Spraying contractors and mid-sized farms need to treat wet, steep or small fields where a tractor would crush the crop or get stuck. They want a folding multirotor crop-spraying drone that one or two people can take out of a van, open, fill and fly all day, changing batteries between flights. It is sold through farm-machinery dealers, who receive it folded in a crate and repair it from stocked spares, so a knocked part must come off with hand tools. It belongs in the middle of its market: cost matters, but less than a lost spraying day.

It works in rain, dust and its own chemical mist. It must follow the crop's height and notice obstacles all round, also at dusk. Filling uses the couplers that fit the 63 mm buttress-thread necks of crop-chemical cans. Customers already own chargers for 51.8 V packs.

The maker builds farm equipment. It can pay for hard tooling at this volume, but has no composites shop and no labour for hand fitting.

| Need | Target or limit |
|---|---|
| Yearly volume | 10,000 |
| Liquid | 16 litres, 16 kg |
| Take-off mass, tank full | 50 kg at most |
| Full-throttle lift | 1.5 times take-off weight or more |
| Flight time, starting full | 10 min (0.17 h) |
| Mean electrical power in flight | 4.6 kW |
| Spray output | 3 L/min or more |
| Sprayed width | 4 m or more |
| Size open, over the blade circles | 2.8 x 2.8 m |
| Size folded, blades on | 1.3 x 1.3 m, 850 mm high |
| Landing | full weight on any two feet |
| Air temperature | 0 to 40 °C, wet |
| Battery change, opening and folding | by hand, no tools |

**Design reasoning**

**What the brief asks of the airframe**

At 50 kg the rotors must hold up 490 N and reach 736 N at full throttle. My budget for the empty aircraft, battery included, is 24.8 kg. The pieces add up to an estimated 27.9 kg, so I size hover for 43.9 kg: 43.9 x 9.81 / 6 = 72 N a rotor with six rotors. The structural case is full throttle, 136 N on every rotor.

**Lift and layout**

1. **Six rotors.** Four rotors with the same disc area would each be 1,026 mm across, and losing one means losing the aircraft. Eight would add two more motors, controllers and folding joints. With six, I can stop a failed rotor's opposite number, and the other four carry 490 / 4 = 123 N each. That is below their 136 N peak but above the 97 N or so that the motors hold continuously, so it serves only to land. Control in that state must be flown to be proved.

2. **838 mm propellers on direct-drive motors.** Neighbouring tip circles clear each other by about 30 mm at the closest. Hover takes about 2.5 N m at 2,450 rpm and full throttle 4.9 N m at 3,400 rpm. The motor is rated at 3.5 N m and peaks at 6, so a gearbox would only add wear. At 75 rpm/V, 3,400 rpm needs 45 V before losses, of the pack's 51.8. Two 6001 bearings carry each shaft.

3. **Blades that swing on 6 mm shoulder screws.** Each blade pulls about 2.1 kN at full speed. The shoulder sits in both hub and clamp plate, so two sections share it: 2,100 / (2 x 28.3) = 37 MPa. Bending between them governs: at most 2,100 x 12.5 / 4 / 21.2 = 310 MPa, where class 12.9 yields at about 1,080.

4. **Tank in the middle, battery behind it.** Two side tanks 200 mm off centre could drain unevenly; one full and one empty gives 8 x 9.81 x 0.2 = 16 N m of roll. One central tank avoids that. Blow-moulded HDPE resists the chemicals and holds about 18 litres brimful. It drops between two beams and snaps under them.

**Folding 2.5 m into a van**

5. **Side arms fold along the beams, one pair over the other.** The front arms root 49 mm higher than the rear ones. They swing back and up into hooks above the beams; the rear arms swing forward and down into clips below. The rear pair folds first.

6. **End arms fold down.** Folded sideways, even the shorter one would reach 378 + 64 = 442 mm from the centreline, well outside the feet at 287 mm, with its motor open to knocks.

7. **A threaded sleeve locks each arm.** The longest arm brings 136 x 0.645 = 88 N m to its joint. A latch on the hinge pin would put that into a 6 mm pin and wear loose. Instead an M48 x 3 sleeve pulls the arm's flange against the root's face. The bushes leave the pin 0.35 mm of play, so the faces and sleeve carry flight loads. Seven turns free it. The sleeve is nylon, tightened by hand, so its grip after creep and vibration must be tested; if it slackens, it needs a catch.

8. **7075-T6 arm tubes, 38 x 1 mm.** At the screw holes near the root the moment is 136 x 0.58 = 79 N m, and 79,000 / 900 = 88 MPa, with up to three times that at a hole's edge. The alloy yields at about 500 but endures only about 160 over very many cycles, so the holes need load-cycle tests too. Carbon would be stiffer, but the maker has no composites shop.

**The frame between the arms**

9. **Two ribbed castings on two extruded beams.** The castings hold the six roots in clamped saddles, with a dowel setting each hinge's angle. The beams are 25 x 50 mm, 2 mm thick, with ridges for tapped holes. The castings' peak stress is estimated at 117 MPa, still to be tested, against a yield of 160. Conditioned glass-filled nylon would be near breaking there.

10. **Splayed legs of 22 x 1.5 mm tube.** With 50 kg on two feet, each takes 245 N. The feet stand about 132 mm beyond the legs on the skids, so the nearer leg takes 245 x 436 / 304 = 351 N. At its socket's mouth, 351 x 0.117 = 41 N m gives 89 MPa, ignoring help from the cross tubes. The 14 x 2 mm skid sees 245 x 0.112 = 27 N m beside its tee, which is 138 MPa. Clamped tees let a dealer change one tube.

**Spray, sensing and supply**

11. **Four pumps, one for each side arm.** One large pump would stop all spraying if it failed. Each 1.2 L/min pump feeds two 0.45 L/min nozzles through a flow meter. The nozzles hang on drop tubes under the side rotors, whose wash drives the spray down.

12. **A turning radar under the frame.** Cameras alone are blinded by mist and dusk. The radar turns between the right legs; power crosses by coils and data by radio, so no slip rings wear. A camera with lamps looks ahead.

13. **Power and hoses.** A 17.5 Ah pack slides down onto a blade socket. The rear board feeds the rear arms and, through both beams, the front board. Every arm has its own fuse. Arm wires pass through the hinge with 50 mm of slack. The tank's two hose groups leave at self-closing couplings.

**Making**

- Frames, saddle caps, knuckles, motor mounts, bases, bells, hubs, leg sockets and battery case: die-cast A380, machined at fits, holes and threads.
- Beams and hinge roots: extruded 6061-T6.
- Arm, drop, leg, skid and cross tubes: sawn 7075-T6, drilled where needed, anodised.
- Blades, sleeves, pods, tees, hooks and spray bars: moulded PA6-GF30; hood, rear and nose covers: ASA.
- Brackets and clamp plates: stamped aluminium.
- Flat gaskets and the arms' wire grommets: die-cut.
- Stators, magnet rings, bearings, pumps, meter, nozzles, cells and radar modules: bought.

**Assembly and service**

1. Bolt the frames to the beams; add sockets, legs, tubes, skids and feet.
2. Set the hinge roots on their dowels and clamp them.
3. Fit nose, boards, pumps and radar.
4. Build each arm on the bench with motor and controller, and the side arms with their spray bars. Pin it on, draw the harness through and close the slit grommet round it.
5. Close pods and covers; fit tank, propellers and battery.

In the field, with the battery out, an arm comes off at one pin once its sleeve is undone, the cover over its sockets is lifted and its wires and hoses are detached.

**Check against the brief**

| Target | Verdict |
|---|---|
| 10,000 a year | tooling chosen for it; not costed |
| 16 litres | met, about 18 brimful |
| 50 kg | met, estimated 43.9 kg |
| Lift 1.5 times weight | the motors could give 6 x 136 / 431 = 1.9 by calculation, but the shafts alone would then take 202 A against the pack's 200 A fuse. So that it doesn't blow in the air, the flight controller, which is wired to the pack's gauge, must be programmed to cap the current at 180 A. Scaled from the pack's 93 A in full-tank hover, 1.5 times weight needs about 93 x 1.5^1.5 = 171 A, and the cap allows (180 / 93)^(2/3) = 1.55 times, for seconds only, since the motors are then above their rated torque; to be tested on a thrust stand |
| 10 min | 17.5 Ah / 93 A = 11.3 min in full-tank hover if the whole charge is used, but 9.6 min on 85 % of it, 14.9 Ah. Spraying takes 16 / 3.6 = 4.4 min, and the aircraft with its tank empty draws 93 x (27.9 / 43.9)^1.5 = 47 A, so 10 min take about (4.4 x 93 + 5.6 x 47) / 60 = 11.2 Ah; to be tested |
| 4.6 kW mean | about 4.8 kW at the start, falling as the tank empties; mean to be tested |
| 3 L/min | 8 x 0.45 = 3.6 by the nozzles' rating; the pumps' pressure is to be tested |
| 4 m width | to be tested |
| Open size | met, 2.21 x 2.51 m |
| Folded size | met, about 1.05 x 1.15 m and 760 mm high |
| Out of a van by one or two | two people lift 27.9 / 2 = 14 kg each; one should take the battery out first, which leaves under 22.4 kg |
| Two-foot landing | tubes bear it as a static load, at 138 MPa of about 500; the sockets and their screws have to be worked out, tees and hard landings to be tested |
| 0 to 40 °C, wet | to be tested |
| 63 mm filler, 51.8 V | the neck is drawn 63 mm across its thread, to be tried with a coupler; the pack's 14 x 3.7 = 51.8 V suits the chargers, but its plug is its own and dead unless seated, so an adapter lead must be designed |
| Height and obstacle sensing | to be tested; the radar's panel faces sideways, so crop height must come from slanting echoes |
| No tools | met in layout, but safe folding of the end arms is missed until their hinges have dampers; hand forces at sleeves, jaws and catch to be tested |

Weak spots, all still open:

- The empty aircraft is about 3 kg over my own budget. Its pieces must lose that, or I must raise the budget within the 50 kg limit.
- The fatigue life of the cast frames, knuckles and hubs, the arm tubes and the moulded blades is unproved. A break could drop the aircraft or throw a blade, so they must pass load-cycle tests, and any that crack must be thickened, which adds mass.
- An end arm let go from level falls with about 6 J, which its stop does not bear. It must be held while its sleeve is undone. Since a hand can slip, each end hinge needs a damper that lowers the arm gently; its size and mass have to be worked out.
- The rear blades stand out sideways when folded, and set the folded width. The end arms' blades would swing in the van, so two hook-and-loop straps must be added to tie them to their arm tubes, with red tags, since they must be off before the motors start.

The model that follows doesn't have the dampers, the straps or the chargers' adapter lead, and its castings, arm tubes and blades have yet to pass their load cycles. All of these hold up its release.

design.py (build123d, millimetres) builds the pieces and their assembly, and ends with product, the parts list, where each made piece names the folder of its shop programs. Its other words: bodies: what moves as one, the first standing still; joins: how the copies of a body hold; joints: a tree, each at 0 in the pose drawn; stops: copies that meet at the end of a range; couples: gears, screws, belts and cables; followers: pushed along until they touch; order: each copy with the way it comes from, and how far; show: about six seconds of the product at work; limbs: a latch, tab or flap that bends as part of its piece; yearly: how many are made in a year; spec: the ratings, loads, sizes and flows of such a product; drives: what moves each axis; tools: tool points with their payload; balances: it walks, flies, swims or balances; harnesses: wires and cables with their ends, holds and runs, cut to length. Part 1 of 5:

FILE: design.py
"""Folding six-rotor crop sprayer, 16 litres. x forward, y left, z up, feet on z = 0."""
import math
from functools import cache

from build123d import *


# ---- Rotor pattern. Arms count from the nose, anticlockwise from above.
END_X, SIDE_X, SIDE_Y = 688, 434, 835
FRONT_HEADING, REAR_HEADING, REAR_RISE = 70, 107, 2.5
FRONT_ARM, REAR_ARM, FORE_ARM, AFT_ARM = 615, 645, 345, 370  # hinge butt to motor
FRONT_Z, REAR_Z, FORE_Z, AFT_Z = 572, 551, 547, 543  # tube axis under the motor
FRONT_ROLL, REAR_ROLL = 97, 81.5  # the way an arm folds, from straight down
END_FOLD, FRONT_FOLD, REAR_FOLD = 100, 120, 111
FRONT_DROP, REAR_DROP = 238, 282  # arm axis to spray bar
ARMS = {  # motor, heading, rise, length, roll of the hinge, fold, set of the blades, spin
    1: dict(at=(END_X, 0, FORE_Z), heading=0, rise=0, length=FORE_ARM, roll=0, fold=END_FOLD, blades=0, spin=1),
    2: dict(at=(SIDE_X, SIDE_Y, FRONT_Z), heading=FRONT_HEADING, rise=0, length=FRONT_ARM, roll=FRONT_ROLL, fold=FRONT_FOLD, blades=-95, spin=-1),
    3: dict(at=(-SIDE_X, SIDE_Y, REAR_Z), heading=REAR_HEADING, rise=REAR_RISE, length=REAR_ARM, roll=-REAR_ROLL, fold=REAR_FOLD, blades=8, spin=1),
    4: dict(at=(-END_X, 0, AFT_Z), heading=180, rise=REAR_RISE, length=AFT_ARM, roll=0, fold=END_FOLD, blades=-30, spin=-1),
    5: dict(at=(-SIDE_X, -SIDE_Y, REAR_Z), heading=-REAR_HEADING, rise=REAR_RISE, length=REAR_ARM, roll=REAR_ROLL, fold=REAR_FOLD, blades=54, spin=1),
    6: dict(at=(SIDE_X, -SIDE_Y, FRONT_Z), heading=-FRONT_HEADING, rise=0, length=FRONT_ARM, roll=-FRONT_ROLL, fold=FRONT_FOLD, blades=-65, spin=-1),
}
END_ARMS, DROPS = (1, 4), {2: FRONT_DROP, 3: REAR_DROP, 5: REAR_DROP, 6: FRONT_DROP}
DRAFT, SHUT_OFF = 1.5, 3.2  # degrees, on a wall and where steel shuts on steel
CORNER_R, ROOT_R = 1, 0.5  # inside corners of mouldings: between walls, and at ribs, bosses and screw seats

# ---- Hinge: x along the arm from the butt face, folding toward -z
TUBE_D, TUBE_WALL = 38, 1
THREAD_D, THREAD_PITCH, THREAD_L, RELIEF_D = 48, 3, 17, 43.5  # M48 x 3
COLLAR_D, COLLAR_X = 50, (-48, -22)
LUG_HALF, LUG_Z = 20, -29
ROOT_END, ROOT_BORE, ROOT_MOUTH, ROOT_MOUTH_X = -104, 32, 36, -42
PIN_X, PIN_Z, PIN_D = -33, -22, 6
BUSH_BORE, BUSH_D, BUSH_L = 6.35, 7.94, 6.35  # a 1/4 inch bush: its play leaves the flight load to the sleeve
TONGUE_W, TONGUE_Z, SLOT_W, SLOT_END, SLOT_R, EYE_R = 24, (-18.4, -9), 24.4, -45, 4.5, 7.5
FLANGE_D, FLANGE_T, SPIGOT_D, SPIGOT_END, KNUCKLE_SCREW_X = 44, 6, 35.8, 72, 65
SLEEVE_D, SLEEVE_X, SLEEVE_TURNS, FLUTES, SLEEVE_BORE = 56, (-19, 38), 7, 10, TUBE_D + 0.2
SLEEVE_TRAVEL = KNUCKLE_SCREW_X - 3.8 - SLEEVE_X[1]  # off its thread it rides on the tube, up to the heads of the knuckle screws
CLAMP_X, CLAMP_L, CLAMP_GAP, CLAMP_WALL, CLAMP_EAR = -77, 46, 0.5, 2.5, 29
CLAMP_SCREWS = [(x, y) for x in (-15, 15) for y in (-24.5, 24.5)]
CLAMP_BOSS, CLAMP_SEAT = 8.5, 4.5
DOWEL_SEAT, DOWEL_HOLE = 3.97, 4.2  # a 4 m6 dowel: tight in saddle or cap (5/32 inch reamer), free in root or tube
DOWEL_R = (ROOT_BORE / 2, ROOT_BORE / 2 + 8)  # its tip and the floor of its seat, from the arm's axis
SOCKET_X, SOCKET_HALF, KEEL_DEEP = -48.5, 33, 26

# ---- Pod: origin where the motor's axis meets the tube's
TUBE_END, POD_CLAMP_X = -50, -88
POD_R, POD_SEAM, POD_BOTTOM, POD_WALL = 64, 27, -42, 2
DECK_R, DECK_Z, DECK_T = 60, 41, 4
POD_SCREWS, POD_SEAT = [(0, 50), (0, -50)], 24
MOTOR_CIRCLE = 44  # four M4
PHASE_X, PHASE_PITCH = 34, 7.8
ESC_X, ESC_HALF, ESC_Z, BOARD_T = (-40, 44), 42, 36, 1.6
ESC_SCREWS = [(x, y) for x in (-35, 35) for y in (-30, 30)]
LENS_HALF, LENS_Z, LENS_FLARE, AERIAL_X = 10, (-34, 10), 17, 12
LEAD_COVER_X, LEAD_COVER_HALF, LEAD_COVER_TOP, LEAD_COVER_SCREWS, HATCH_X, HATCH_D = (-178, -113), 15, 41, (-166, -125), -145, 12

# ---- Motor, in the pod's heights
MOTOR_D, STATOR_D, STATOR_Z, STATOR_H, AIR_GAP, SLOTS, MAGNETS = 109, 100, 55, 15, 0.5, 36, 42
HUB_D, HUB_TOP, SHAFT_D = 34, 74, 12
BEARING_D, BEARING_W, BEARING_Z, BEARING_SEAT, JOURNAL_D = 28, 8, (45, 64), 27.98, 12.005  # 6001 in N7, on k5
SHAFT_SPACER, SPACER_L = (15.8, 12.5), BEARING_Z[1] - BEARING_Z[0] - BEARING_W  # outside, bore
FLOATING_SEAT, WAVE_H = 28.01, 1.6  # the lower bearing slides in H7, preloaded by a wave washer
RING_Z, RING_BORE, BELL_TOP, BELL_PAD = (53, 73), 105.4, 79, 83
SHAFT_HEAD_D, SHAFT_HEAD_T = 18, 2

# ---- Propeller, 33 x 9 inches
PROP_D, PROP_PITCH, PIVOT_R = 838, 229, 35
HUB_BAR, HUB_HALF, BLADE_ROOT_T, BLADE_ROOT_R, BLADE_PLAY, BLADE_WEB, WASHER_T, PLATE_T = 6, 15, 7.8, 14, 0.2, 4, 0.5, 3
HUB_SCREWS = [(x, y) for x in (-14, 14) for y in (-8, 8)]
BLADE_Z = BELL_PAD + HUB_BAR + WASHER_T + BLADE_ROOT_T / 2
PLATE_Z = BLADE_Z + BLADE_ROOT_T / 2 + BLADE_PLAY + WASHER_T
PIVOT_L, PIVOT_HOLE = 16, PIN_D + 0.02  # the shoulder is reamed into hub and plate, which share a blade's 2.1 kN in double shear
PIVOT_Z = PLATE_Z + PLATE_T - PIVOT_L
BLADE_SWING, BLADE_CAMBER = 91, 0.06  # 71 N at 2450 rpm and 2.5 N m; 136 N at 3400 rpm and 4.9 N m
BLADE_ROWS = [  # from the pivot: leading edge, chord, thickness, share of the full pitch, rise (the cone on which spin balances lift)
    (9, 12, 24, 6.2, 0, 0), (24, 13, 27, 6.2, 0.15, 0), (45, 17, 43, 6.2, 0.6, 1), (70, 23, 63, 5.8, 0.92, 2.5), (100, 27, 72, 5.4, 1, 4), (145, 26, 69, 4.8, 1, 6),
    (200, 24, 61, 4.2, 1, 8.5), (260, 21, 52, 3.5, 1, 11), (315, 16, 41, 2.8, 1, 13.5), (358, 10, 29, 2.2, 1, 15.5), (PROP_D / 2 - PIVOT_R, 3, 16, 1.6, 1, 17)]

# ---- Frame
WALL, COVER_WALL, SEAL_GAP, SEAL_T, SEAL_W = 2, 2, 2.9, 4, 4  # the covers stand on their bosses, their rims on foam seals
BEAM_Y, BEAM_W, BEAM_Z, BEAM_X, BEAM_WALL, BEAM_RIDGE, SIDE_RIDGE = 152.5, 25, (496, 546), (-181, 200), 2, (9, 7), (7, 5)
BEAM_PORTS, BEAM_PORT_D = (-166, 160), 22  # cable ways
FRONT_BOLTS, REAR_BOLTS, BOLT_PAD, RIB_T = (157, 184), (-172, -134), 5, 2.4
FRONT_BAY, FRONT_RIM, WELL_X, WELL_HALF, WELL_Z, FORE_FLOOR = 127, 575, 232, 138, 503, 521
REAR_BAY, REAR_RIM, REAR_FLOOR, HORN_X = -147, 528, 474, -122
HOOD_TOP, HOOD_SEAT, HOOD_SCREWS = 601, 588, [(x, s * y) for x, y in ((152, 176), (241, 92)) for s in (1, -1)]
REAR_TOP, REAR_SEAT, REAR_SCREWS, REAR_BEAM_SCREW = 553, 538, [(-236, 70), (-236, -70)], -150
MAIN_X, MAIN_HALF, MAIN_Z = (135, 223), 90, 514  # distribution board
MAIN_SCREWS = [(x, y) for x in (140, 218) for y in (-85, 0, 85)]
PLUG_WINDOW, PLUG_X, FLOOR_BOSS = (192, 209, -71, 71), 200.5, 510
BOOT_SCREWS, BOOT_FLANGE, BOOT_DEEP, BOOT_FLOOR = [(PLUG_X, 79), (PLUG_X, -79)], 2.5, 13, 3
FLIGHT_AT, FLIGHT_SIZE, FLIGHT_HOLES, DAMPER_H = (163, 30), 50, 42, 14
RADIO_AT, RADIO_SCREWS = (158, -30), [(0, -21), (0, 21)]
POWER_X, POWER_HALF, POWER_Z = (-206, -153), 78, 503  # power board
POWER_SCREWS = [(x, y) for x, ys in ((-201, (-30, 30)), (-181, (-73, 73)), (-158, (-38, 38))) for y in ys]
NOSE_DEPTH, NOSE_HOLLOW, NOSE_HALF, NOSE_Z = 40, 27, 110, (416, 545)
NOSE_SCREWS, NOSE_SEAT, CAMERA_Z, CAMERA_SCREW_Y, CAMERA_SEAT = [(86, 518), (-86, 518)], 3.3, 442, 84, 28
HOOK_X, HOOK_JAW, JAW_BEND, CATCH_X, CATCH_BEND, FOOT_SLOT, FOOT_T = -104, (202.9, 607.7), 9, -66, 5, 12, 3.2
CLIP_AT, CLIP_JAW = 28, (200, 480.2)  # takes a folded rear arm, under the beam
BLOCK_X, BLOCK_H, BLOCK_CHEEK, BLOCK_PARTING, GUIDE_Y = -37.6, 30, 3, -3.6, 60

# ---- Landing gear
LEG_D, LEG_WALL, LEG_TOP, LEG_FOOT = 22, 1.5, (88, BEAM_Y, BEAM_Z[0]), (152, 270, 17)
SKID_D, SKID_HALF, FOOT_D, FOOT_X, FOOT_NECK = 14, 304, 34, (254, 314), 12
CROSS_D, CROSS_Z, RAIL_D, RAIL_Z = 20, 196, 14, 411
LEG_SOCKET_D, LEG_SOCKET_L, LEG_START, LEG_BOLT = 28, 62, 14, 48
LEG_FOOT_SCREWS, LEG_SIDE_SCREWS = (-23, 23), (15, 35)
TEE_WALL, TEE_GAP, TEE_BOSS, TEE_RUN, TEE_BRANCH = 2.5, 0.3, 9.5, 40, 46

# ---- Tank and battery
TANK_X, TANK_TOP, TANK_WALL, TANK_HALF, TANK_WAIST, TANK_FRONT, TANK_CHIN, TANK_SUMP = 52, 696, 2.5, 160, 135, 122, 104, 205
NECK_D, NECK_ROOT, NECK_BORE, NECK_H, NECK_PITCH = 63, 60, 56.4, 24, 6  # the 63 mm buttress neck of crop-chemical cans
BEAD_Z, BEAD_START, BEAD_SWEEP, BEAD_RUN_OUT = -14, 80, 560, 30  # the thread's start under the mouth
OUTLET_Z, OUTLET_D, OUTLET_BORE, OUTLET_THREAD, OUTLET_L, PORT_D = 288, 40, 36, 44, 11, 24  # ports for spin-welded fittings
BATTERY_X, BATTERY_HALF, BATTERY_Z, BATTERY_WING, BATTERY_PLUG_X = (-143, -47), 128, (350, 588), 146, -165
BATTERY_SEAM, LID_RIM = BEAM_Z[1] + 3, BEAM_Z[1] + 5  # the lid stands on its bosses, its rim on a gasket
BATTERY_SCREWS = [(x, y) for x in (-106, -84) for y in (-134.5, 134.5)]
HANDLE_HALF, BUTTON_Y, CASE_WALL, CASE_RIBS = 48, -90, 1.8, (-116, -62)

# ---- Spray system
PUMP_X, PUMP_Y, SHELF_Z, BRACKET_T, BRACKET_WEB, BRACKET_HALF = 188, (-108, -36, 36, 108), 343, 2.5, 146, 134
METER_X, METER_SCREW_Y, PUMP_SCREW, BRACKET_SCREWS = 224, 72, 17, [(161, y) for y in (-112, -50, 50, 112)]
DROP_X, DROP_D, DROP_TOP, DROP_SOCKET = -82, 25, -26, -56
NOZZLE_X, VALVE_X, BAR_DEEP, BAR_END, BAR_WALL, BAR_SOCKET = (-250, 33), -48, 24, 10, 2.2, 10
BAR_RIBS = [(-195, 10.4), (-165, 9.8), (-135, 9.2)]  # place, half width
CLIP_X, HOSE_Z = (-490, -215), -29

# ---- Radar: z up, zero at the bracket's underside
RADAR_AT, RADAR_D, RADAR_H, RADAR_EAR = (10, -168, CROSS_Z - CROSS_D / 2 - BRACKET_T), 138, 127, 75
RADAR_SCREWS, RADAR_PLUG_Y, RADAR_BOLT_Y = [(x, y) for x in (-30, 30) for y in (2, 34)], -32, (-166, -134)
RADAR_BASE_T, RADAR_BOARD_Z, RADAR_BOARD_CIRCLE, RADAR_BRIM_Z, RADAR_BRIM_CIRCLE, SLEEVE_HOLE = 3, -10, 84, -9, 118, 8.1
RADAR_FLOOR, RADAR_HUB, RADAR_BEARINGS, RADAR_BRIDGE_Z, RADAR_PANEL_X = -50, -66, (-64, -53), -73, 29


# ======================================================== Features that the pieces share
CUT = Mode.SUBTRACT
ALONG_X, ALONG_Y = Plane.YZ, Plane.XZ  # sketches in (y, z) raised along x; in (x, z) raised along -y


def tan(degrees):
    return math.tan(math.radians(degrees))


def polar(r, degrees):
    return r * math.cos(math.radians(degrees)), r * math.sin(math.radians(degrees))


def circle_of(d, count, start=0):
    return [polar(d / 2, start + 360 * k / count) for k in range(count)]


def rect(x0, x1, y0, y1, r=0):
    """An outline is a list of corners (x, y, radius)."""
    return [(x0, y0, r), (x1, y0, r), (x1, y1, r), (x0, y1, r)]


def both_sides(half):
    return half + [(x, -y, r) for x, y, r in reversed(half)]


def both_ends(half):
    return half + [(-x, y, r) for x, y, r in reversed(half)]


def inset(corners, by, least=0.5):
    """The outline moved inward; rounded corners keep the least radius."""
    turn = math.copysign(1, sum(a[0] * b[1] - b[0] * a[1] for a, b in zip(corners, corners[1:] + corners[:1])))
    moved = []
    for a, b, c in zip(corners[-1:] + corners[:-1], corners, corners[1:] + corners[:1]):
        u, v = (Vector(q[0] - p[0], q[1] - p[1]).normalized() for p, q in ((a, b), (b, c)))
        shift = Vector(-u.Y - v.Y, u.X + v.X) * (turn * by / (1 + u.dot(v)))
        moved.append((b[0] + shift.X, b[1] + shift.Y, b[2] and max(b[2] - by * math.copysign(1, turn * u.cross(v).Z), least)))
    return moved


def sketch(corners):
    with BuildSketch() as outline:
        Polygon(*[c[:2] for c in corners], align=None)
        for radius in sorted({c[2] for c in corners if len(c) > 2 and c[2]}):
            spots = [Vector(c[:2]) for c in corners if c[2:] == (radius,)]
            fillet([v for v in outline.vertices() if any((Vector(v) - s).length < 1e-4 for s in spots)], radius)
    return outline.sketch.face()


def lofted(rows, mode=Mode.ADD, on=Plane.XY, places=(Location(),)):
    """Straight-sided loft through rows of (height, outline); its flat sides are true planes."""
    skin = Solid.make_loft([Pos(0, 0, z) * sketch(corners).outer_wire() for z, corners in rows], ruled=True)
    flat = lambda face: Face(Wire.make_polygon([edge @ 0 for edge in face.outer_wire().order_edges()]))
    solid = Solid(Shell([flat(face) if face.geom_type == GeomType.BSPLINE and face.is_planar else face for face in skin.faces()]))
    return add([on.location * place * solid for place in places], mode=mode)


def pad(corners, z0, z1, draft=0, mode=Mode.ADD, on=Plane.XY):
    """The outline at z0 extruded to z1, narrowing by the draft."""
    if draft:
        return lofted([(z0, corners), (z1, inset(corners, abs(z1 - z0) * tan(draft)))], mode, on)
    return extrude(on.offset(z0) * sketch(corners), amount=z1 - z0, dir=on.z_dir, mode=mode)


def spun(profile, at=((0, 0),), mode=Mode.ADD, on=Plane.XY):
    """The profile of (radius, height) revolved about the plane's normal, at each spot."""
    with BuildPart() as ring:
        revolve(Plane.XZ * sketch(profile), Axis.Z)
    return add([on.location * Pos(*spot) * ring.part.solid() for spot in at], mode=mode)


def peg(d, z0, z1, draft=0, at=((0, 0),), mode=Mode.ADD, on=Plane.XY):
    """A round boss, d across at z0, narrowing toward z1."""
    return spun([(0, z0), (d / 2, z0), (d / 2 - abs(z1 - z0) * tan(draft), z1), (0, z1)], at, mode, on)


def bore(d, z0, z1, draft=0, at=((0, 0),), on=Plane.XY):
    return peg(d, z0, z1, draft, at, CUT, on)


def inside_corners(part, least=35):
    """The edges along which two faces meet in a notch of more than so many degrees."""
    normals = {}
    for face in part.faces():
        for edge in face.edges():
            normals.setdefault(edge, []).append(face.normal_at(edge @ 0.5))
    creases = [(edge, *pair) for edge, pair in normals.items() if len(pair) == 2]
    return ShapeList(edge for edge, a, b in creases if a.get_angle(b) > least and a.cross(b).dot(edge % 0.5) < 0)


def between(edges, z0, z1):
    return edges.filter_by_position(Axis.Z, z0 - 0.1, z1 + 0.1)


def spot(place, x=0, y=0, z=0):
    return [round(v, 3) for v in (place * Pos(x, y, z)).position]


def way(place, x=0, y=0, z=0):
    return [round(v, 6) for v in ((place * Pos(x, y, z)).position - place.position).normalized()]


# ======================================================== Skeleton
POD = {k: Pos(*a["at"]) * Rot(0, 0, a["heading"]) * Rot(0, -a["rise"], 0) for k, a in ARMS.items()}
BUTT = {k: POD[k] * Pos(-a["length"], 0, 0) for k, a in ARMS.items()}
HINGE = {k: BUTT[k] * Rot(a["roll"], 0, 0) for k, a in ARMS.items()}
ROTOR = {k: POD[k] * Rot(0, 0, a["blades"] - a["heading"]) for k, a in ARMS.items()}
BAR = {k: POD[k] * Pos(0, 0, -drop) for k, drop in DROPS.items()}
RADAR = Pos(*RADAR_AT)
CORNERS = [(1, 1), (-1, -1), (1, -1), (-1, 1)]  # legs: front left, rear right, front right, rear left
LEG_WAY = (Vector(LEG_TOP) - Vector(LEG_FOOT)).normalized()
LEG_L = (Vector(LEG_TOP) - Vector(LEG_FOOT)).length
LEG_RAKE, LEG_SPLAY = (math.degrees(math.acos(-v)) for v in (LEG_WAY.X, LEG_WAY.Y))  # to the skid, to the cross tube


def on_leg(z, sx=1, sy=1):
    x, y, _ = Vector(LEG_FOOT) + LEG_WAY * ((z - LEG_FOOT[2]) / LEG_WAY.Z)
    return Vector(sx * x, sy * y, z)


def up_leg(sx=1, sy=1):
    return Vector(sx * LEG_WAY.X, sy * LEG_WAY.Y, LEG_WAY.Z)


def leg_place(sx=1, sy=1):
    """At the beam's underside, z up the leg."""
    up = up_leg(sx, sy)
    return Plane(on_leg(LEG_TOP[2], sx, sy), x_dir=Vector(sy, 0, 0) - up * (sy * up.X), z_dir=up).location


def socket_corner(arm, x, y, r):
    return (*(round(v, 1) for v in spot(BUTT[arm], x, y)[:2]), r)


FRONT_PLAN = both_sides([(END_X - FORE_ARM + SOCKET_X, SOCKET_HALF, 4), (258, SOCKET_HALF, 8), (254, 110, 30), socket_corner(2, SOCKET_X, -SOCKET_HALF, 4),
                         socket_corner(2, SOCKET_X, SOCKET_HALF, 4), socket_corner(2, -78, SOCKET_HALF, 6), (FRONT_BAY, 178, 6)])
REAR_PLAN = both_sides([(REAR_BAY, 135.5, 3), (HORN_X, 135.5, 4), (HORN_X, 169.5, 4), (-170, 169.5, 20), socket_corner(3, SOCKET_X - 1, -SOCKET_HALF, 4),
                        socket_corner(3, SOCKET_X - 1, SOCKET_HALF, 4), socket_corner(3, -104, SOCKET_HALF, 20), (-250, SOCKET_HALF, 2), socket_corner(4, SOCKET_X - 1, -SOCKET_HALF, 4)])


# ======================================================== Frame and covers
@cache
def front_frame_body(t):
    """The front frame's skin, t inside its outer face."""
    top = FRONT_RIM + bool(t)
    with BuildPart() as body:
        pad(inset(FRONT_PLAN, t), top, BEAM_Z[1] + t, DRAFT)
        pad(inset(rect(FRONT_BAY + 1.5, WELL_X, -WELL_HALF, WELL_HALF, 8), t), BEAM_Z[1] + WALL + 1, WELL_Z + t, 1)
        pad(inset(rect(WELL_X - 12, FRONT_PLAN[0][0] - 0.8, 0.8 - SOCKET_HALF, SOCKET_HALF - 0.8, 4), t), BEAM_Z[1] + WALL + 2, FORE_FLOOR + t, 1)
    return body.part


@cache
def rear_frame_body(t):
    with BuildPart() as body:
        pad(inset(REAR_PLAN, t), REAR_RIM + bool(t), REAR_FLOOR + t, DRAFT)
        for s in (1, -1):  # raised seats of the beams
            pad(inset(rect(REAR_BOLTS[0] - 11, REAR_BOLTS[1] + 8, s * BEAM_Y - 12, s * BEAM_Y + 12, 2), -1.6 * t), BEAM_Z[0] - BOLT_PAD * (1 - t / WALL), REAR_FLOOR - 1, -1, CUT)
            if t:
                pad(rect(REAR_BOLTS[0] - 9, REAR_BOLTS[0] + 6, s * BEAM_Y, s * (BEAM_Y + 25)), BEAM_Z[0] - BOLT_PAD * (1 - t / WALL), REAR_FLOOR - 1, -1, CUT)
    return body.part


def saddle_slot(arm):
    """Section of the way into a saddle; a side arm's root comes in along its slanted dowel."""
    lean = 3 if arm in END_ARMS else 10
    y, z = polar(TUBE_D / 2 - 0.01, -lean)
    return both_ends([(y, z, 0), (y + (34 - z) * tan(lean), 34, 0)])


SEAL_NOTCH = both_ends([(TUBE_D / 2 + SEAL_GAP, -CLAMP_GAP, 0), (TUBE_D / 2 + SEAL_GAP + 34 * tan(SHUT_OFF), 34, 0)])  # in the wall, beside a root


def saddle_cut(arm):
    """The bed of a hinge root, open upward."""
    with BuildPart() as bed:
        on = Plane(BUTT[arm] * ALONG_X.location)
        peg(TUBE_D, ROOT_END - 3, SOCKET_X + 4, on=on)
        pad(saddle_slot(arm), ROOT_END - 3, SOCKET_X + 4, on=on)
        pad(SEAL_NOTCH, SOCKET_X - 5, SOCKET_X + 4, on=on)
    return bed.part


def saddle_dowel(arm):
    """z points from the root's axis to the saddle's dowel, which sets the roll of that hinge."""
    roll = ARMS[arm]["roll"]
    return BUTT[arm] * Pos(CLAMP_X, 0, 0) * Rot(roll + math.copysign(90, roll) if roll else 180, 0, 0)


def dowel_seat(on=Plane.XY):
    """Reamed to a floor, which sets how far the dowel stands out."""
    floor = DOWEL_R[1]
    spun([(0, 10), (DOWEL_SEAT / 2, 10), (DOWEL_SEAT / 2, floor), (1.9, floor), (0, floor + 1.15)], mode=CUT, on=on)


def saddle_plane(arm):
    """Level, under the middle of the arm's clamp."""
    return Plane(Pos(spot(BUTT[arm], CLAMP_X)) * Rot(0, 0, ARMS[arm]["heading"]))


def saddle_pockets(arm, grow=0):
    """Corings under a saddle, in which the clamp screws' heads lie."""
    with BuildPart() as pockets:
        for x0, x1 in ((-20.8, -1.6), (1.6, 24.6 - ARMS[arm]["rise"] / 2)):
            for s in (1, -1):
                pad(inset(rect(x0, x1, s * 1.6, s * 29, 1.2), -grow), 0, -KEEL_DEEP - 1, -1, on=saddle_plane(arm))
        split(bisect_by=Plane(BUTT[arm]).offset(grow - CLAMP_SEAT), keep=Keep.BOTTOM)
        bore(TUBE_D + 4.8 - 2 * grow, ROOT_END - 9, 0, on=Plane(BUTT[arm] * ALONG_X.location))
        bore(10 - 2 * grow, 6, -4, 3, on=Plane(spot(saddle_dowel(arm), z=22.5)))  # leaves the dowel's boss
        pad(inset(rect(-20.8, x1, -29, 29, 1.2), -0.7 - grow), -KEEL_DEEP + grow, -54, -1, on=saddle_plane(arm))
    return pockets.part


def saddle(arm, within):
    """A half-round bed on crossed keels, between two hollow ledges."""
    with BuildPart() as block:
        pad(rect(-24, SOCKET_X - CLAMP_X + 5, -31.7, 31.7, 3), 2, -56, -1, on=saddle_plane(arm))
        if arm in (2, 6):  # blunts the wedge between saddle and wall
            pad(rect(20.5, SOCKET_X - CLAMP_X + 4, -40, 40), 2, -56, -1, on=saddle_plane(arm))
        split(bisect_by=Plane(BUTT[arm]).offset(-CLAMP_GAP), keep=Keep.BOTTOM)
        add(within, mode=Mode.INTERSECT)
    return block.part


def ribs(lines, z0, z1, t=RIB_T):
    """Ribs along lines of (x, y), on both sides of the frame."""
    for line in lines:
        for (ax, ay), (bx, by) in zip(line, line[1:]):
            for s in (1, -1):
                pad(rect(-0.4, math.hypot(bx - ax, by - ay) + 0.4, -t / 2, t / 2), z0, z1, 1, on=Plane((ax, s * ay, 0), x_dir=(bx - ax, s * (by - ay), 0)))


FRONT_SPARS = [[(219.5, 156), (232.2, 133), (232.2, 32)], [(163, 177), (FRONT_BAY + 2.4, 136)]]  # carry the side arms' moment across the frame
FRONT_RIBS = [[(233.6, 33), (256, 45)], [(255.2, 57), (232.2, 70)], [(232.2, 87), (253.2, 99)], [(251.6, 117), (232.2, 124)], [(232.2, 133), (247.3, 141)], [(244, 160), (219.5, 156)]]
BOLT_RIBS = [[(FRONT_BAY + 1.6, 138.4), (231, 138.4)], [(170.5, 138.4), (170.5, 170)], [(197, 138.4), (207, 159)], [(209, 138.4), (215, 156)]]  # take the saddle's load to the beam
BEAM_SEAT = [(FRONT_BAY + 1.6, 136.5, 0), (231, 136.5, 0), (219, 157, 0), (163, 177, 0), (FRONT_BAY + 1.6, 166, 0)]  # thick floor over the beam
REAR_RIBS = [[(-219, 26), (-201, 30), (-181, 73), (-149.4, 95)], [(-149.4, 116), (-188.5, 133), (-181, 73), (-158, 38), (-149.4, 38)], [(-219, 0), (-149.4, 0)], [(-201, 30), (-158, 38)],
             [(-201, 30), (-236, 70), (-181, 73)], [(-200, 72), (-216, 122)], [(-236, 70), (-245.6, 70)], [(-182, 139.5), (-190, 139.5)]]
RIB_TOP = POWER_Z - 7
REAR_BOSSES = ((8.9, POWER_Z, POWER_SCREWS), (10.8, REAR_SEAT, REAR_SCREWS))  # cored from below
TAP_DEEP, TAP_DRILLED = 7.4, 8.4  # blind M3
FRONT_DRAINS = [(135, 118), (135, -118), (224, 45), (224, -45)]
REAR_DRAINS = [(x, s * y) for x, y in ((-205, 14), (-160, 14), (-180, 48), (-228, 44), (-206, 58), (-160, 72), (-238, 98), (-195, 112), (-172, 104), (-157, 129)) for s in (1, -1)]


def blind_taps(z, spots):
    bore(3, z, z - TAP_DEEP, at=spots)
    bore(2.5, z, z - TAP_DRILLED, at=spots)


def add_saddles(arms, within):
    for arm in arms:
        add(saddle(arm, within))
        add(saddle_cut(arm), mode=CUT)
        add(saddle_pockets(arm), mode=CUT)
        bore(4.4, -CLAMP_SEAT - 1, 1, -3, [(CLAMP_X + x, y) for x, y in CLAMP_SCREWS], Plane(BUTT[arm]))


def make_front_frame(raw=False):
    floor, wing, bolts = WELL_Z + WALL, BEAM_Z[1] + WALL, [(x, s * BEAM_Y) for x in FRONT_BOLTS for s in (1, -1)]
    with BuildPart() as frame:
        add(front_frame_body(0))
        add(front_frame_body(WALL), mode=CUT)
        ribs(FRONT_SPARS, wing - 1, FRONT_Z - CLAMP_GAP, 3.6)
        ribs(FRONT_RIBS, wing - 1, FRONT_Z - CLAMP_GAP)
        ribs(BOLT_RIBS[:1], wing - 1, wing + 17, 4.6)  # low, under the arm's wires
        ribs(BOLT_RIBS[1:], wing - 1, FRONT_Z - 2, 5)
        for s in (1, -1):
            pad([(x, s * y, r) for x, y, r in BEAM_SEAT], wing - 1, BEAM_Z[1] + BOLT_PAD, 3)
            pad(rect(TANK_FRONT + 0.8, FRONT_BAY + 1.4, s * GUIDE_Y - 1.7, s * GUIDE_Y + 1.7, 1), FRONT_RIM, BEAM_Z[1] + 2, 1)  # guides of the tank
            pad(rect(FRONT_BAY + 3, WELL_X - 1.5, s * 97 - 1.1, s * 97 + 1.1), floor - 1, floor + 5, 2)  # floor ribs
        add_saddles((1, 2, 6), front_frame_body(1))
        pad(inset(rect(*PLUG_WINDOW, 3), -3), floor - 1, MAIN_Z - 2, DRAFT)  # rim under the board's gasket
        pad(rect(*PLUG_WINDOW, 3), WELL_Z - 1, MAIN_Z - 1, -DRAFT, CUT)
        peg(7.4, floor - 1, MAIN_Z, 2, MAIN_SCREWS)
        peg(9, floor - 1, FLOOR_BOSS, 3, BRACKET_SCREWS + BOOT_SCREWS)
        peg(9.5, wing - 1, HOOD_SEAT, 2, HOOD_SCREWS)
        bore(5.6, BEAM_Z[1], BEAM_Z[1] + 22, 2.5, HOOD_SCREWS)
        bore(5.9, BEAM_Z[1] + BOLT_PAD, BEAM_Z[1], 2.5, bolts)
        bore(3.2, floor, WELL_Z, 3, FRONT_DRAINS)
        if not raw:
            bore(BEAM_PORT_D, -BEAM_Y, BEAM_Y, at=[(BEAM_PORTS[1], sum(BEAM_Z) / 2)], on=ALONG_Y)
            bore(3.4, WELL_X - 6, WELL_X + 1, at=NOSE_SCREWS, on=ALONG_X)
            bore(4, WELL_Z, FLOOR_BOSS, at=BRACKET_SCREWS + BOOT_SCREWS)
            blind_taps(MAIN_Z, MAIN_SCREWS)
            blind_taps(HOOD_SEAT, HOOD_SCREWS)
            for arm in (1, 2, 6):
                dowel_seat(Plane(saddle_dowel(arm)))
    return frame.part


def beam_notch(side, z0, z1):
    """Where a beam passes the front wall of the rear frame or its cover."""
    with BuildPart() as notch:
        half, lean = BEAM_W / 2 + 0.2, abs(z1 - z0) * tan(SHUT_OFF)
        pad([(side * BEAM_Y + y, z, 0) for y, z in ((-half, z0), (half, z0), (half + lean, z1), (-half - lean, z1))], HORN_X - 6, HORN_X + 4, on=ALONG_X)
    return notch.part


def make_rear_frame(raw=False):
    floor = REAR_FLOOR + WALL
    with BuildPart() as frame:
        add(rear_frame_body(0))
        add(rear_frame_body(WALL), mode=CUT)
        ribs(REAR_RIBS, floor - 1, RIB_TOP)
        for y in (-GUIDE_Y, GUIDE_Y):  # guides of the battery
            pad(rect(REAR_BAY - 1.6, BATTERY_X[0] - 0.2, y - 1.7, y + 1.7, 1), REAR_RIM, BEAM_Z[0], 1)
        add_saddles((3, 4, 5), rear_frame_body(1))
        for s in (1, -1):
            add(beam_notch(s, BEAM_Z[0], REAR_RIM + 2), mode=CUT)
        for d, top, spots in REAR_BOSSES:
            peg(d, floor - 1, top, 2, spots)
            peg(d + 0.5, floor - 1, RIB_TOP, 2, spots)
            bore(d - 4, REAR_FLOOR, min(top - 12, REAR_FLOOR + 30), 2.5, spots)
        bore(5.9, BEAM_Z[0], BEAM_Z[0] - BOLT_PAD, 2.5, [(x, s * BEAM_Y) for x in REAR_BOLTS for s in (1, -1)])
        bore(3.2, floor, REAR_FLOOR, 3, REAR_DRAINS)
        if not raw:
            for _, top, spots in REAR_BOSSES:
                blind_taps(top, spots)
            for arm in (3, 4, 5):
                dowel_seat(Plane(saddle_dowel(arm)))
    return frame.part


BEAM_SECTION = rect(-BEAM_W / 2, BEAM_W / 2, (BEAM_Z[0] - BEAM_Z[1]) / 2, (BEAM_Z[1] - BEAM_Z[0]) / 2, 2)
BEAM_TOP_TAPS = {side: [*((x, 5) for x in FRONT_BOLTS), *((x + s * FOOT_SLOT, 4) for x in feet for s in (1, -1)), (REAR_BEAM_SCREW, 4)] for side, feet in ((1, (HOOK_X, CATCH_X)), (-1, (HOOK_X,)))}
BEAM_BOTTOM_TAPS = [*((x, 5) for x in REAR_BOLTS), *((s * LEG_TOP[0] + x, 4) for s in (1, -1) for x in LEG_FOOT_SCREWS), *((CLIP_AT + s * FOOT_SLOT, 4) for s in (1, -1))]
BEAM_SIDE_TAPS = [(x, BEAM_SECTION[0][1] + z) for x in (LEG_TOP[0], -LEG_TOP[0], BLOCK_X) for z in LEG_SIDE_SCREWS]


def beam_void(side):
    """The extrusion's hollow, with screw ridges above, below and on the outer side."""
    y, z, ridge = BEAM_W / 2 - BEAM_WALL, BEAM_SECTION[2][1], BEAM_SIDE_TAPS[1][1]
    top = both_ends([(y, z - BEAM_WALL, 1), (BEAM_RIDGE[0] / 2, z - BEAM_WALL, 1), (BEAM_RIDGE[0] / 2, z - BEAM_RIDGE[1], 1)])
    flank = [(out, ridge + s * SIDE_RIDGE[0] / 2, 1) for out, s in ((y, -1), (BEAM_W / 2 - SIDE_RIDGE[1], -1), (BEAM_W / 2 - SIDE_RIDGE[1], 1), (y, 1))]
    return [(side * a, side * b, r) for a, b, r in both_sides(flank + top)]


def side_beam(side):
    with BuildPart() as beam:
        pad(BEAM_SECTION, *BEAM_X, on=ALONG_X)
        pad(beam_void(side), *BEAM_X, mode=CUT, on=ALONG_X)
        for taps, z in ((BEAM_TOP_TAPS[side], 30), (BEAM_BOTTOM_TAPS, -30)):
            for d in (4, 5):
                bore(d, 0, z, at=[(x, 0) for x, size in taps if size == d])
        bore(4, 0, -side * BEAM_W, at=BEAM_SIDE_TAPS, on=ALONG_Y)
        bore(BEAM_PORT_D, 0, side * BEAM_W, at=[(x, 0) for x in BEAM_PORTS], on=ALONG_Y)
    return beam.part


def make_left_beam():
    return side_beam(1)


def make_right_beam():
    return side_beam(-1)


def make_beam_plug():
    wall, waist, high, ridge = BEAM_W / 2 - BEAM_WALL, BEAM_W / 2 - SIDE_RIDGE[1], BEAM_SECTION[2][1] - BEAM_RIDGE[1], BEAM_SIDE_TAPS[1][1]
    flank = [(out, ridge + s * SIDE_RIDGE[0] / 2, 1) for out, s in ((wall, -1), (waist, -1), (waist, 1), (wall, 1))]
    with BuildPart() as plug:
        pad(BEAM_SECTION, 0, 2, 2)
        pad(inset(both_sides(both_ends([*flank, (wall, high, 1)])), -0.3), 0, -8, 0.6)  # squeezed into the beam's hollow
        pad(inset(rect(-waist, waist, -high, high, 5), 2.5), -8, 0, 1, CUT)
    return plug.part


TURRET_TOP, TURRET_AT, DOME_TOP = 640, (163, 141), HOOD_TOP + 26


@cache
def hood_body(t):
    with BuildPart() as body:
        pad(inset(FRONT_PLAN, t), FRONT_RIM + SEAL_GAP - bool(t), HOOD_TOP - t, 2)
        pad([(252, HOOD_TOP + 1 - 1.1 * t, 0), (300, FRONT_RIM + 5 - 1.1 * t, 0), (300, 620, 0), (252, 620, 0)], -WELL_HALF, WELL_HALF, mode=CUT, on=ALONG_Y)  # slope over the fore arm
        lofted([(HOOD_TOP - 4, inset(rect(FRONT_BAY + 3, 250, -100, 100, 24), t)), (HOOD_TOP + 14 - 0.5 * t, inset(rect(FRONT_BAY + 4, 243, -84, 84, 24), 1.1 * t)),
                (DOME_TOP - t, inset(rect(FRONT_BAY + 8, 220, -60, 60, 20), 0.6 * t))])  # dome over the avionics
        for s in (1, -1):  # turrets of the satellite antennas
            lofted([(HOOD_TOP - 4, inset(rect(FRONT_BAY + 2, 200, s * 110, s * 167, 6), t)), (TURRET_TOP - 18 - 0.3 * t, inset(rect(FRONT_BAY + 3, 192, s * 116, s * 165, 6), t)),
                    (TURRET_TOP - t, inset(rect(TURRET_AT[0] - 21, TURRET_AT[0] + 21, s * (TURRET_AT[1] - 21), s * (TURRET_AT[1] + 22), 6), 0.8 * t))])
        if not t:
            fillet(inside_corners(body.part), CORNER_R)
        bore(7.5 + 2 * t, HOOD_SEAT + COVER_WALL - t, HOOD_TOP + 20, -2, HOOD_SCREWS)  # screw wells
    return body.part


def spigot_cut(arm):
    with BuildPart() as cut:
        peg(TUBE_D + 2 * SEAL_GAP, SOCKET_X - 7, SOCKET_X + 4, on=Plane(BUTT[arm] * ALONG_X.location))
    return cut.part


HOOD_TONGUE = both_ends([(16.6, 0, 0), (18.2, FRONT_RIM + SEAL_GAP + 1 - FORE_Z, 0)])  # closes the frame's nose over the fore arm
GATE_TAB = rect(FRONT_BAY - 2, FRONT_BAY + 1, -6, 6)  # ahead of the tank, it keeps the gate's vestige off the seal


def hood_tongue():
    nose, ((low, _, _), (high, top, _)) = FRONT_PLAN[0][0], HOOD_TONGUE[:2]
    with BuildPart() as tongue:
        lofted([(FORE_Z, rect(nose - 1.4, nose + 0.4, -low, low)), (FORE_Z + top, rect(nose - COVER_WALL, nose - 0.1, -high, high))])
    return tongue.part


def make_hood():
    with BuildPart() as hood:
        add(hood_body(0))
        add(hood_body(COVER_WALL), mode=CUT)
        fillet([edge for edge in inside_corners(hood.part) if edge.is_closed], ROOT_R)
        fillet(inside_corners(hood.part), CORNER_R)
        add(hood_tongue())
        pad(GATE_TAB, FRONT_RIM + SEAL_GAP, FRONT_RIM + SEAL_GAP + COVER_WALL, 2)
        add([spigot_cut(arm) for arm in (1, 2, 6)], mode=CUT)
        bore(4, HOOD_SEAT - 1, HOOD_SEAT + 3, at=HOOD_SCREWS)  # wide, for the moulding's shrinkage
    return hood.part


def rim_seal(plan, rim, arms):
    """A foam bead on a frame's rim that arches over the roots, squeezed by over a quarter."""
    squeeze = SEAL_T - SEAL_GAP
    with BuildPart() as seal:
        pad(inset(plan, -1), rim, rim + SEAL_T)
        for arm in arms:
            on, span = Plane(BUTT[arm] * ALONG_X.location), (SOCKET_X - 7, SOCKET_X + 2)
            with BuildPart():
                pad(inset(SEAL_NOTCH, -squeeze), *span, on=on)
                split(bisect_by=Plane.XY.offset(rim + 1), keep=Keep.BOTTOM)
            if arm == 1:
                pad(inset(HOOD_TONGUE, 0.4), *span, mode=CUT, on=Plane(on.location * Pos(0, 1, 0)))
            with BuildPart():
                peg(TUBE_D + 2 * SEAL_T, *span, on=on)
                split(bisect_by=Plane.XY.offset(min(rim, on.origin.Z + 9)))
            bore(TUBE_D, *span, on=on)
        pad(inset(plan, 0.1), rim - 40, rim + 40, mode=Mode.INTERSECT)
        pad(inset(plan, SEAL_W), rim - 40, rim + 40, mode=CUT)
    return seal.part


def make_hood_seal():
    return rim_seal(FRONT_PLAN, FRONT_RIM, (1, 2, 6))


COLLAR_SPAN = (HORN_X - 6.5, HORN_X - 2.5)


def make_rear_seal():
    with BuildPart() as seal:
        add(rim_seal(REAR_PLAN, REAR_RIM, (3, 4, 5)))
        for s in (1, -1):  # a collar round each beam, behind the wall that it passes
            pad(rect(s * BEAM_Y - 15.5, s * BEAM_Y + 15.5, BEAM_Z[0], REAR_TOP - COVER_WALL + 0.6), *COLLAR_SPAN, on=ALONG_X)
            pad(rect(s * BEAM_Y - 12.3, s * BEAM_Y + 12.3, BEAM_Z[0] - 3, BEAM_Z[1] - 0.2, 2), HORN_X - 8, HORN_X + 1, mode=CUT, on=ALONG_X)
    return seal.part


SOCKET_WINDOW = rect(BATTERY_PLUG_X - 10.5, BATTERY_PLUG_X + 10.5, -28.5, 28.5, 2)


@cache
def rear_cover_body(t):
    with BuildPart() as body:
        pad(inset(REAR_PLAN, t), REAR_RIM + SEAL_GAP - bool(t), REAR_TOP - t, 2)
        lofted([(REAR_TOP - 4, inset(rect(-243, REAR_BAY - 2, -112, 112, 20), 1.2 * t)), (REAR_TOP + 26 - t, inset(rect(-226, REAR_BAY - 5, -88, 88, 16), 0.7 * t))])
        if not t:
            fillet(inside_corners(body.part), CORNER_R)
        pad(inset(rect(BATTERY_PLUG_X - 20, REAR_BAY + 10, -38, 38, 6), -t), BEAM_Z[1] - 1 - t, REAR_TOP + 30, -2, CUT)  # bay of the battery's plug
        bore(7.5 + 2 * t, REAR_SEAT + COVER_WALL - t, REAR_TOP + 30, -2, REAR_SCREWS)
        bore(9 + 2 * t, BEAM_Z[1] + COVER_WALL - t, REAR_TOP + 1, -2, [(REAR_BEAM_SCREW, s * BEAM_Y) for s in (1, -1)])
    return body.part


def make_rear_cover():
    with BuildPart() as cover:
        add(rear_cover_body(0))
        add(rear_cover_body(COVER_WALL), mode=CUT)
        fillet([edge for edge in inside_corners(cover.part) if edge.is_closed], ROOT_R)
        fillet([edge for edge in inside_corners(cover.part) if all(math.dist(tuple(edge @ 0.5)[:2], well) > 7 for well in REAR_SCREWS)], CORNER_R)
        add([*(spigot_cut(arm) for arm in (3, 4, 5)), *(beam_notch(s, BEAM_Z[1] + 0.3, REAR_RIM - 2) for s in (1, -1))], mode=CUT)
        pad(SOCKET_WINDOW, BEAM_Z[1] - 5, BEAM_Z[1], mode=CUT)
        bore(3.6, REAR_SEAT - 1, REAR_SEAT + 3, at=REAR_SCREWS)
        bore(4.5, BEAM_Z[1] - 1, BEAM_Z[1] + 3, at=[(REAR_BEAM_SCREW, s * BEAM_Y) for s in (1, -1)])
    return cover.part


NOSE_PLAN = both_ends([(34.5, FORE_FLOOR - 1.5, 4), (35.5, NOSE_Z[1], 4), (NOSE_HALF - 16, NOSE_Z[1], 12), (NOSE_HALF, 500, 20), (NOSE_HALF, 450, 20), (NOSE_HALF - 14, NOSE_Z[0], 14)])
NOSE_CHIN = [(NOSE_Z[0] - 4, 0, 0), (WELL_Z - 9, 0, 0), (NOSE_Z[0] - 4, 21, 0)]  # the sides run forward toward the chin
CAMERA_WINDOW = rect(-44, 44, CAMERA_Z - 12, CAMERA_Z + 12, 10)


@cache
def nose_body(t):
    """Drawn across (x), up (y) and forward (z) from the front frame's wall."""
    with BuildPart() as body:
        lofted([(z, inset(NOSE_PLAN, by, 0.5 + t / 2)) for z, by in ((-bool(t), t), (NOSE_DEPTH - 11 - 0.3 * t, 2 + t), (NOSE_DEPTH - t, 9 + 0.55 * t))])
        if t == COVER_WALL:
            fillet(body.edges().group_by(Axis.Z)[-1], CORNER_R)
        lofted([(NOSE_HOLLOW - t, inset(rect(-30, 30, 476, 560, 6), -0.5 * t)), (NOSE_DEPTH + 1, inset(rect(-44, 44, 464, 570, 8), -1.4 * t))], CUT)  # hollow between the cheeks
        bore(8 + 2 * t, NOSE_SEAT * (1 - t / COVER_WALL), NOSE_DEPTH + 1, -2, NOSE_SCREWS)
        bore(8 + 2 * t, CAMERA_SEAT + COVER_WALL - t, NOSE_DEPTH + 1, -2, [(s * CAMERA_SCREW_Y, CAMERA_Z) for s in (1, -1)])
    return body.part

def make_nose_cover():
    with BuildPart() as nose:
        add(nose_body(0))
        add(nose_body(COVER_WALL), mode=CUT)
        fillet([edge for edge in inside_corners(nose.part) if edge.is_closed], ROOT_R)
        for heights in ((NOSE_HOLLOW, NOSE_HOLLOW), (NOSE_DEPTH - 4, NOSE_DEPTH)):
            fillet(between(inside_corners(nose.part), *heights), CORNER_R)
        sill = inside_corners(nose.part).sort_by(SortBy.LENGTH)[-1].center()  # behind the hollow's upper edge
        pad([(sill.Y + y, sill.Z + z, r) for y, z, r in ((-0.02, -0.02, CORNER_R), (-3, 0.04, 0), (-3, 1, 0), (1, 1, 0), (1, -3, 0), (0.25, -3, 0))], -28, 28, on=ALONG_X)
        pad(NOSE_CHIN, -NOSE_HALF - 1, NOSE_HALF + 1, mode=CUT, on=ALONG_X)
        pad(CAMERA_WINDOW, NOSE_DEPTH - 4, NOSE_DEPTH + 1, mode=CUT)
        bore(3.4, -1, NOSE_DEPTH, at=NOSE_SCREWS + [(s * CAMERA_SCREW_Y, CAMERA_Z) for s in (1, -1)])
    return nose.part


def slotted_foot(y0, y1):
    """A foot on the beam, drawn across (x) and up (y), with a screw slot at each end (z)."""
    for s in (1, -1):
        lofted([(0, rect(y0, y1, 0, 3.3)), (s * (FOOT_SLOT + 4), rect(y0 + 0.3, y1 - 0.3, 0, 3.14))])
        pad([(-2.25, s * (FOOT_SLOT - 2.5), 2), (2.25, s * (FOOT_SLOT - 2.5), 2), (2.4, s * (FOOT_SLOT + 5), 0), (-2.4, s * (FOOT_SLOT + 5), 0)], -4, 1, mode=CUT, on=ALONG_Y)


JAW_LIP = 16.5  # from the folded tube's axis: the jaw springs 4 to let the slanting tube pass


def jaws(x, y, dip=0):
    """A ramp under the folded arm and a spring jaw over it, about its axis; dip lowers the ramp for an arm that comes in low."""
    ramp = [(dx, dy - dip, r) for dx, dy, r in ((-6, -24, 6), (24, -24, 0), (24, -22.6, 0), (14, -20.3, 3), (-0.5, -20.3, 0))]
    spring = [(4, JAW_LIP, 0), (14.5, JAW_LIP, 2), (24, 23.5, 0.8), (22.2, 26, 0.8), (14.2, 20.3, 2), (5, 23.8, 20), (-23.8, 23.8, 23.6)]
    return [(x + dx, y + dy, r) for dx, dy, r in ramp + spring]


def jaw_bed(x, y):
    spun([(0, -8.5), (21.5, -8.5), (19.9, 0), (21.5, 8.5), (0, 8.5)], [(x, y)], CUT)


def make_arm_hook():
    x, y = HOOK_JAW[0] - BEAM_Y, HOOK_JAW[1] - BEAM_Z[1]
    plan = [(-5, 1, 0), (12, 1, 0), *jaws(x, y), (x - 23.8, y - 6, 8), (-4, 14, 10)]
    with BuildPart() as hook:
        for s in (1, -1):
            pad(plan, 0, s * 8, 1)
        slotted_foot(-6, 12.5)
        jaw_bed(x, y)
        for s in (1, -1):  # cored from both sides
            round_jaw = [(x + dx, y + dy, 0.6) for dx, dy in (polar(23.6, angle) for angle in (247, 230, 214, 200))]
            pad([(-1.5, 4.5, 1), (11.5, 4.5, 1), (x - 10, y - 24.6, 0.8), *round_jaw, (-1, 13, 2)], s * 8.2, s * 1.5, 1, CUT)
    return hook.part


def make_arm_clip():
    """Hangs under the beam: its y points down."""
    x, y = CLIP_JAW[0] - BEAM_Y, BEAM_Z[0] - CLIP_JAW[1]
    plan = [(-5, 1, 0), (-5, 8, 3), *((a, 2 * y - b, r) for a, b, r in jaws(x, y, 0.7)), (x - 23.8, y + 3, 1.4), (x - 27, y + 3, 1.4), (12, 1, 0)]
    with BuildPart() as clip:
        for s in (1, -1):
            pad([*plan[:2], (x - 19, y + 20.4, 6), *plan[2:]], 0, s * 8, 1)
        slotted_foot(-6, 12.5)
        jaw_bed(x, y)
        for s in (1, -1):  # cored from both sides
            pad([(-2, 4, 1), (10.5, 4, 1), (x - 29, y + 6, 2), (x - 24, y + 6.5, 1), (x - 15.6, y + 18.6, 0.8), (x - 18.6, y + 18.2, 1), (-2, 7, 1)], s * 8.2, s * 1.5, 1, CUT)
    return clip.part


def make_battery_catch():
    back, top = BATTERY_WING + 0.4 - BEAM_Y, BATTERY_Z[1] - BEAM_Z[1] + 0.1
    with BuildPart() as catch:
        for s in (1, -1):  # spring arm with a thumb tab; its barb is taller than the lid's seam, and rides over it
            pad([(back, 1, 0), (back + 3, 1, 0), (back + 2.2, top, 0), (back + 2.2, top + 6, 0), (back + 6, top + 15, 0), (back + 3.5, top + 16, 0), (back - 3, top + 4.5, 0), (back - 3, top, 0), (back, top, 0)], 0, s * 7, 1)
        slotted_foot(back - 0.2, 12)
    return catch.part


BLOCK_SCREWS = [(0, z + BEAM_Z[0] - BEAM_Z[1]) for z in LEG_SIDE_SCREWS]


def bay_block(side):
    """Straddles a beam between tank and battery, and leads both into their places."""
    edge, out = BEAM_W / 2, BEAM_W / 2 + BLOCK_CHEEK
    cheek = [(edge, 0, 0), (edge, -42, 1), (out + 0.05, -42, 1), (out + 0.05, BLOCK_H, 6)]
    section = lambda inner: [(side * y, z, r) for y, z, r in ((inner, BLOCK_H, 2), (inner, 0, 2), *cheek)]
    with BuildPart() as block:
        pad(section(-edge - 4), BLOCK_PARTING, 7, 0.6, on=ALONG_X)
        pad(section(-edge - 34), BLOCK_PARTING, -7, 1, on=ALONG_X)  # its finger guides the battery's case all the way down
        pad([(side * y, z, r) for y, z, r in rect(-edge - 1, edge, 3, BLOCK_H - 3, 3)], 8, BLOCK_PARTING, 1, CUT, ALONG_X)
        fillet([corner for corner in inside_corners(block.part) if side * corner.center().Y > -edge - 1], BLOCK_CHEEK / 2)
        root = [(BLOCK_PARTING + x, side * (-edge - 4 - y), r) for x, y, r in ((0, 0, BLOCK_CHEEK / 2), (-0.02, 2, 0), (-1, 2, 0), (-1, -1, 0), (2, -1, 0), (2, -0.04, 0))]
        pad(root, 2, BLOCK_H - 2)  # rounds the finger's root
        for x, lean in ((-7, 2.4), (7, -3)):  # lead-ins, passed before the plug's blades meet
            pad([(x, BLOCK_H - 12, 0), (x + lean, BLOCK_H + 0.1, 0), (2 * x, BLOCK_H + 0.1, 0)], -60, 60, mode=CUT, on=ALONG_Y)
    return block.part


def drilled_block(side):
    with BuildPart() as block:
        add(bay_block(side))
        bore(4.5, -20, 20, at=BLOCK_SCREWS, on=ALONG_Y)
    return block.part


def make_bay_block():
    return drilled_block(1)


def make_right_bay_block():
    return drilled_block(-1)


# ======================================================== Arms
HEEL_W, HEEL_R, HEEL_SLOT, HEEL_SLOT_Z = 12, 15, 13, -20
ROOT_LUG = [(-LUG_HALF, -12, 0), (-LUG_HALF, LUG_Z, 1.5), (LUG_HALF, LUG_Z, 1.5), (LUG_HALF, -12, 0), (10, -20, 0), (-10, -20, 0)]


def root_dowels(arms):
    """From the hinge's top: an end root has one hole, a side root one for the left and one for the right."""
    return (180,) if arms == END_ARMS else (-90, 90)


def hinge_root(arms):
    with BuildPart() as root:
        spun([(ROOT_BORE / 2 + 1, ROOT_END), (TUBE_D / 2 - 0.5, ROOT_END), (TUBE_D / 2, ROOT_END + 0.5), (TUBE_D / 2, COLLAR_X[0]), (COLLAR_D / 2, COLLAR_X[0]), (COLLAR_D / 2, COLLAR_X[1]),
              (RELIEF_D / 2, COLLAR_X[1]), (RELIEF_D / 2, -THREAD_L), (THREAD_D / 2, -THREAD_L), (THREAD_D / 2, -2), (THREAD_D / 2 - 2, 0), (ROOT_MOUTH / 2, 0),
              (ROOT_MOUTH / 2, ROOT_MOUTH_X), (ROOT_BORE / 2, ROOT_MOUTH_X - 2), (ROOT_BORE / 2, ROOT_END + 1)], on=ALONG_X)
        pad(ROOT_LUG, *COLLAR_X, on=ALONG_X)
        pad(rect(SLOT_END, 10, -SLOT_W / 2, SLOT_W / 2, SLOT_R), -10, LUG_Z - 1, mode=CUT)
        bore(PIN_D, -30, 30, at=[(PIN_X, PIN_Z)], on=ALONG_Y)
        for roll in root_dowels(arms):
            bore(DOWEL_HOLE, 0, TUBE_D, at=[(CLAMP_X, 0)], on=Plane(Rot(-roll, 0, 0)))
        if arms != END_ARMS:  # lets the knuckle's heel pass, so that a side arm folds further
            pad(rect(COLLAR_X[0] - 1, SLOT_END + 1, -HEEL_SLOT / 2, HEEL_SLOT / 2), HEEL_SLOT_Z, LUG_Z - 1, mode=CUT)
    return root.part


def make_end_hinge_root():
    return hinge_root(END_ARMS)


def make_side_hinge_root():
    return hinge_root(tuple(DROPS))


def knuckle_bore(end=SPIGOT_END + 1):
    with BuildPart() as core:
        peg(29, -1, end, -1, on=ALONG_X)
        pad(both_sides([(-1, 12.8, 0), (end, 12.8 + (end + 1) * tan(1), 0)]), -20, 20, mode=Mode.INTERSECT)  # leaves wall for the screws
        pad([(-2, TONGUE_Z[1] + 0.2, 0), (FLANGE_T, TONGUE_Z[1], 0), (34, -16, 0), (34, -20, 0), (-2, -20, 0)], -20, 20, mode=CUT, on=ALONG_Y)  # and a ramp that carries the tongue
    return core.part


def wire_trough(end=SLOT_END):
    with BuildPart() as trough:  # along the tongue
        spun([(0, end), (6.5 - end * tan(1), end), (6.5, 0), (7.1, 34), (0, 34)], [(0, -6.5)], on=ALONG_X)
    return trough.part


def make_knuckle(raw=False):
    (under, top), back = TONGUE_Z, FLANGE_T + 0.3 * raw  # the flange is faced, so that the sleeve pulls on it all round
    tongue = [(2, top, 0), (-20, top, 4), (PIN_X + 2, -14.6, 4), (PIN_X - EYE_R, -14.6, EYE_R - 0.3), (PIN_X - EYE_R, PIN_Z - EYE_R, EYE_R - 0.3), (PIN_X + EYE_R, PIN_Z - EYE_R, 6),
              (PIN_X + EYE_R + 1, under, 3), (2, under, 0)]
    strike = math.degrees(math.atan2(LUG_Z - PIN_Z, SLOT_END - PIN_X)) + END_FOLD
    heel = [(PIN_X + x, PIN_Z + z, 0) for x, z in ((0, 0), polar(HEEL_R, strike), polar(HEEL_R, strike + 14), (13, 3))]  # strikes the slot's end
    with BuildPart() as knuckle:
        spun([(0, 0), (FLANGE_D / 2 - 0.5, 0), (FLANGE_D / 2, 0.5), (FLANGE_D / 2, back), (SPIGOT_D / 2, back + 0.3 * raw), (SPIGOT_D / 2, SPIGOT_END - 1), (SPIGOT_D / 2 - 0.6, SPIGOT_END), (0, SPIGOT_END)], on=ALONG_X)
        for s in (1, -1):
            pad([(0, 0, 0), (0.4, s * 24, 0), (-1, s * 24, 0), (-1, 0, 0)], -24, top + 0.1, mode=CUT)
        for s in (1, -1):
            pad(tongue, 0, s * TONGUE_W / 2, DRAFT, on=ALONG_Y)
            pad(heel, 0, s * HEEL_W / 2, 1, on=ALONG_Y)
        add([knuckle_bore(), wire_trough()], mode=CUT)
        if raw:
            spun([(0, -13), (3.7, -13), (3, 0), (3.7, 13), (0, 13)], [(PIN_X, PIN_Z)], CUT, ALONG_Y)
        else:
            bore(BUSH_D, -TONGUE_W, TONGUE_W, at=[(PIN_X, PIN_Z)], on=ALONG_Y)
            bore(4, -20, 20, at=[(KNUCKLE_SCREW_X, 0)], on=ALONG_Y)
    return knuckle.part


SLEEVE_RELIEF, SLEEVE_RELIEF_D = (-2, 3), THREAD_D + 0.6


def make_lock_sleeve(raw=False):
    """About its own z, which lies along the arm."""
    mouth, tail = SLEEVE_X
    with BuildPart() as sleeve:
        spun([(0, mouth), (SLEEVE_D / 2 - 0.5, mouth), (SLEEVE_D / 2 - 1.2, FLANGE_T + 3.5, 2), (TUBE_D / 2 + 4, FLANGE_T + 3.5, 1), (TUBE_D / 2 + 3, tail), (0, tail)])
        lofted([(mouth, rect(20, SLEEVE_D / 2 + 1, -2.2, 2.2)), (tail - 6, rect(20, SLEEVE_D / 2 - 0.5, -1.5, 1.5)), (tail - 1, rect(20, TUBE_D / 2 + 5, -1.4, 1.4))],
               places=[Rot(0, 0, 360 * k / FLUTES) for k in range(FLUTES)])  # grip ribs
        spun([(0, mouth), (THREAD_D / 2 + 0.5, mouth), ((THREAD_D - THREAD_PITCH) / 2, mouth + 2), (FLANGE_D / 2 + 0.25, FLANGE_T), (TUBE_D / 2 + 0.2, FLANGE_T),
              (TUBE_D / 2 - 0.3, tail), (0, tail)], mode=CUT)
        if not raw:
            bore(SLEEVE_BORE, FLANGE_T, tail)  # a close fit on the tube, which it braces
            bore(THREAD_D, mouth, SLEEVE_RELIEF[0])
            bore(SLEEVE_RELIEF_D, *SLEEVE_RELIEF)
    return sleeve.part
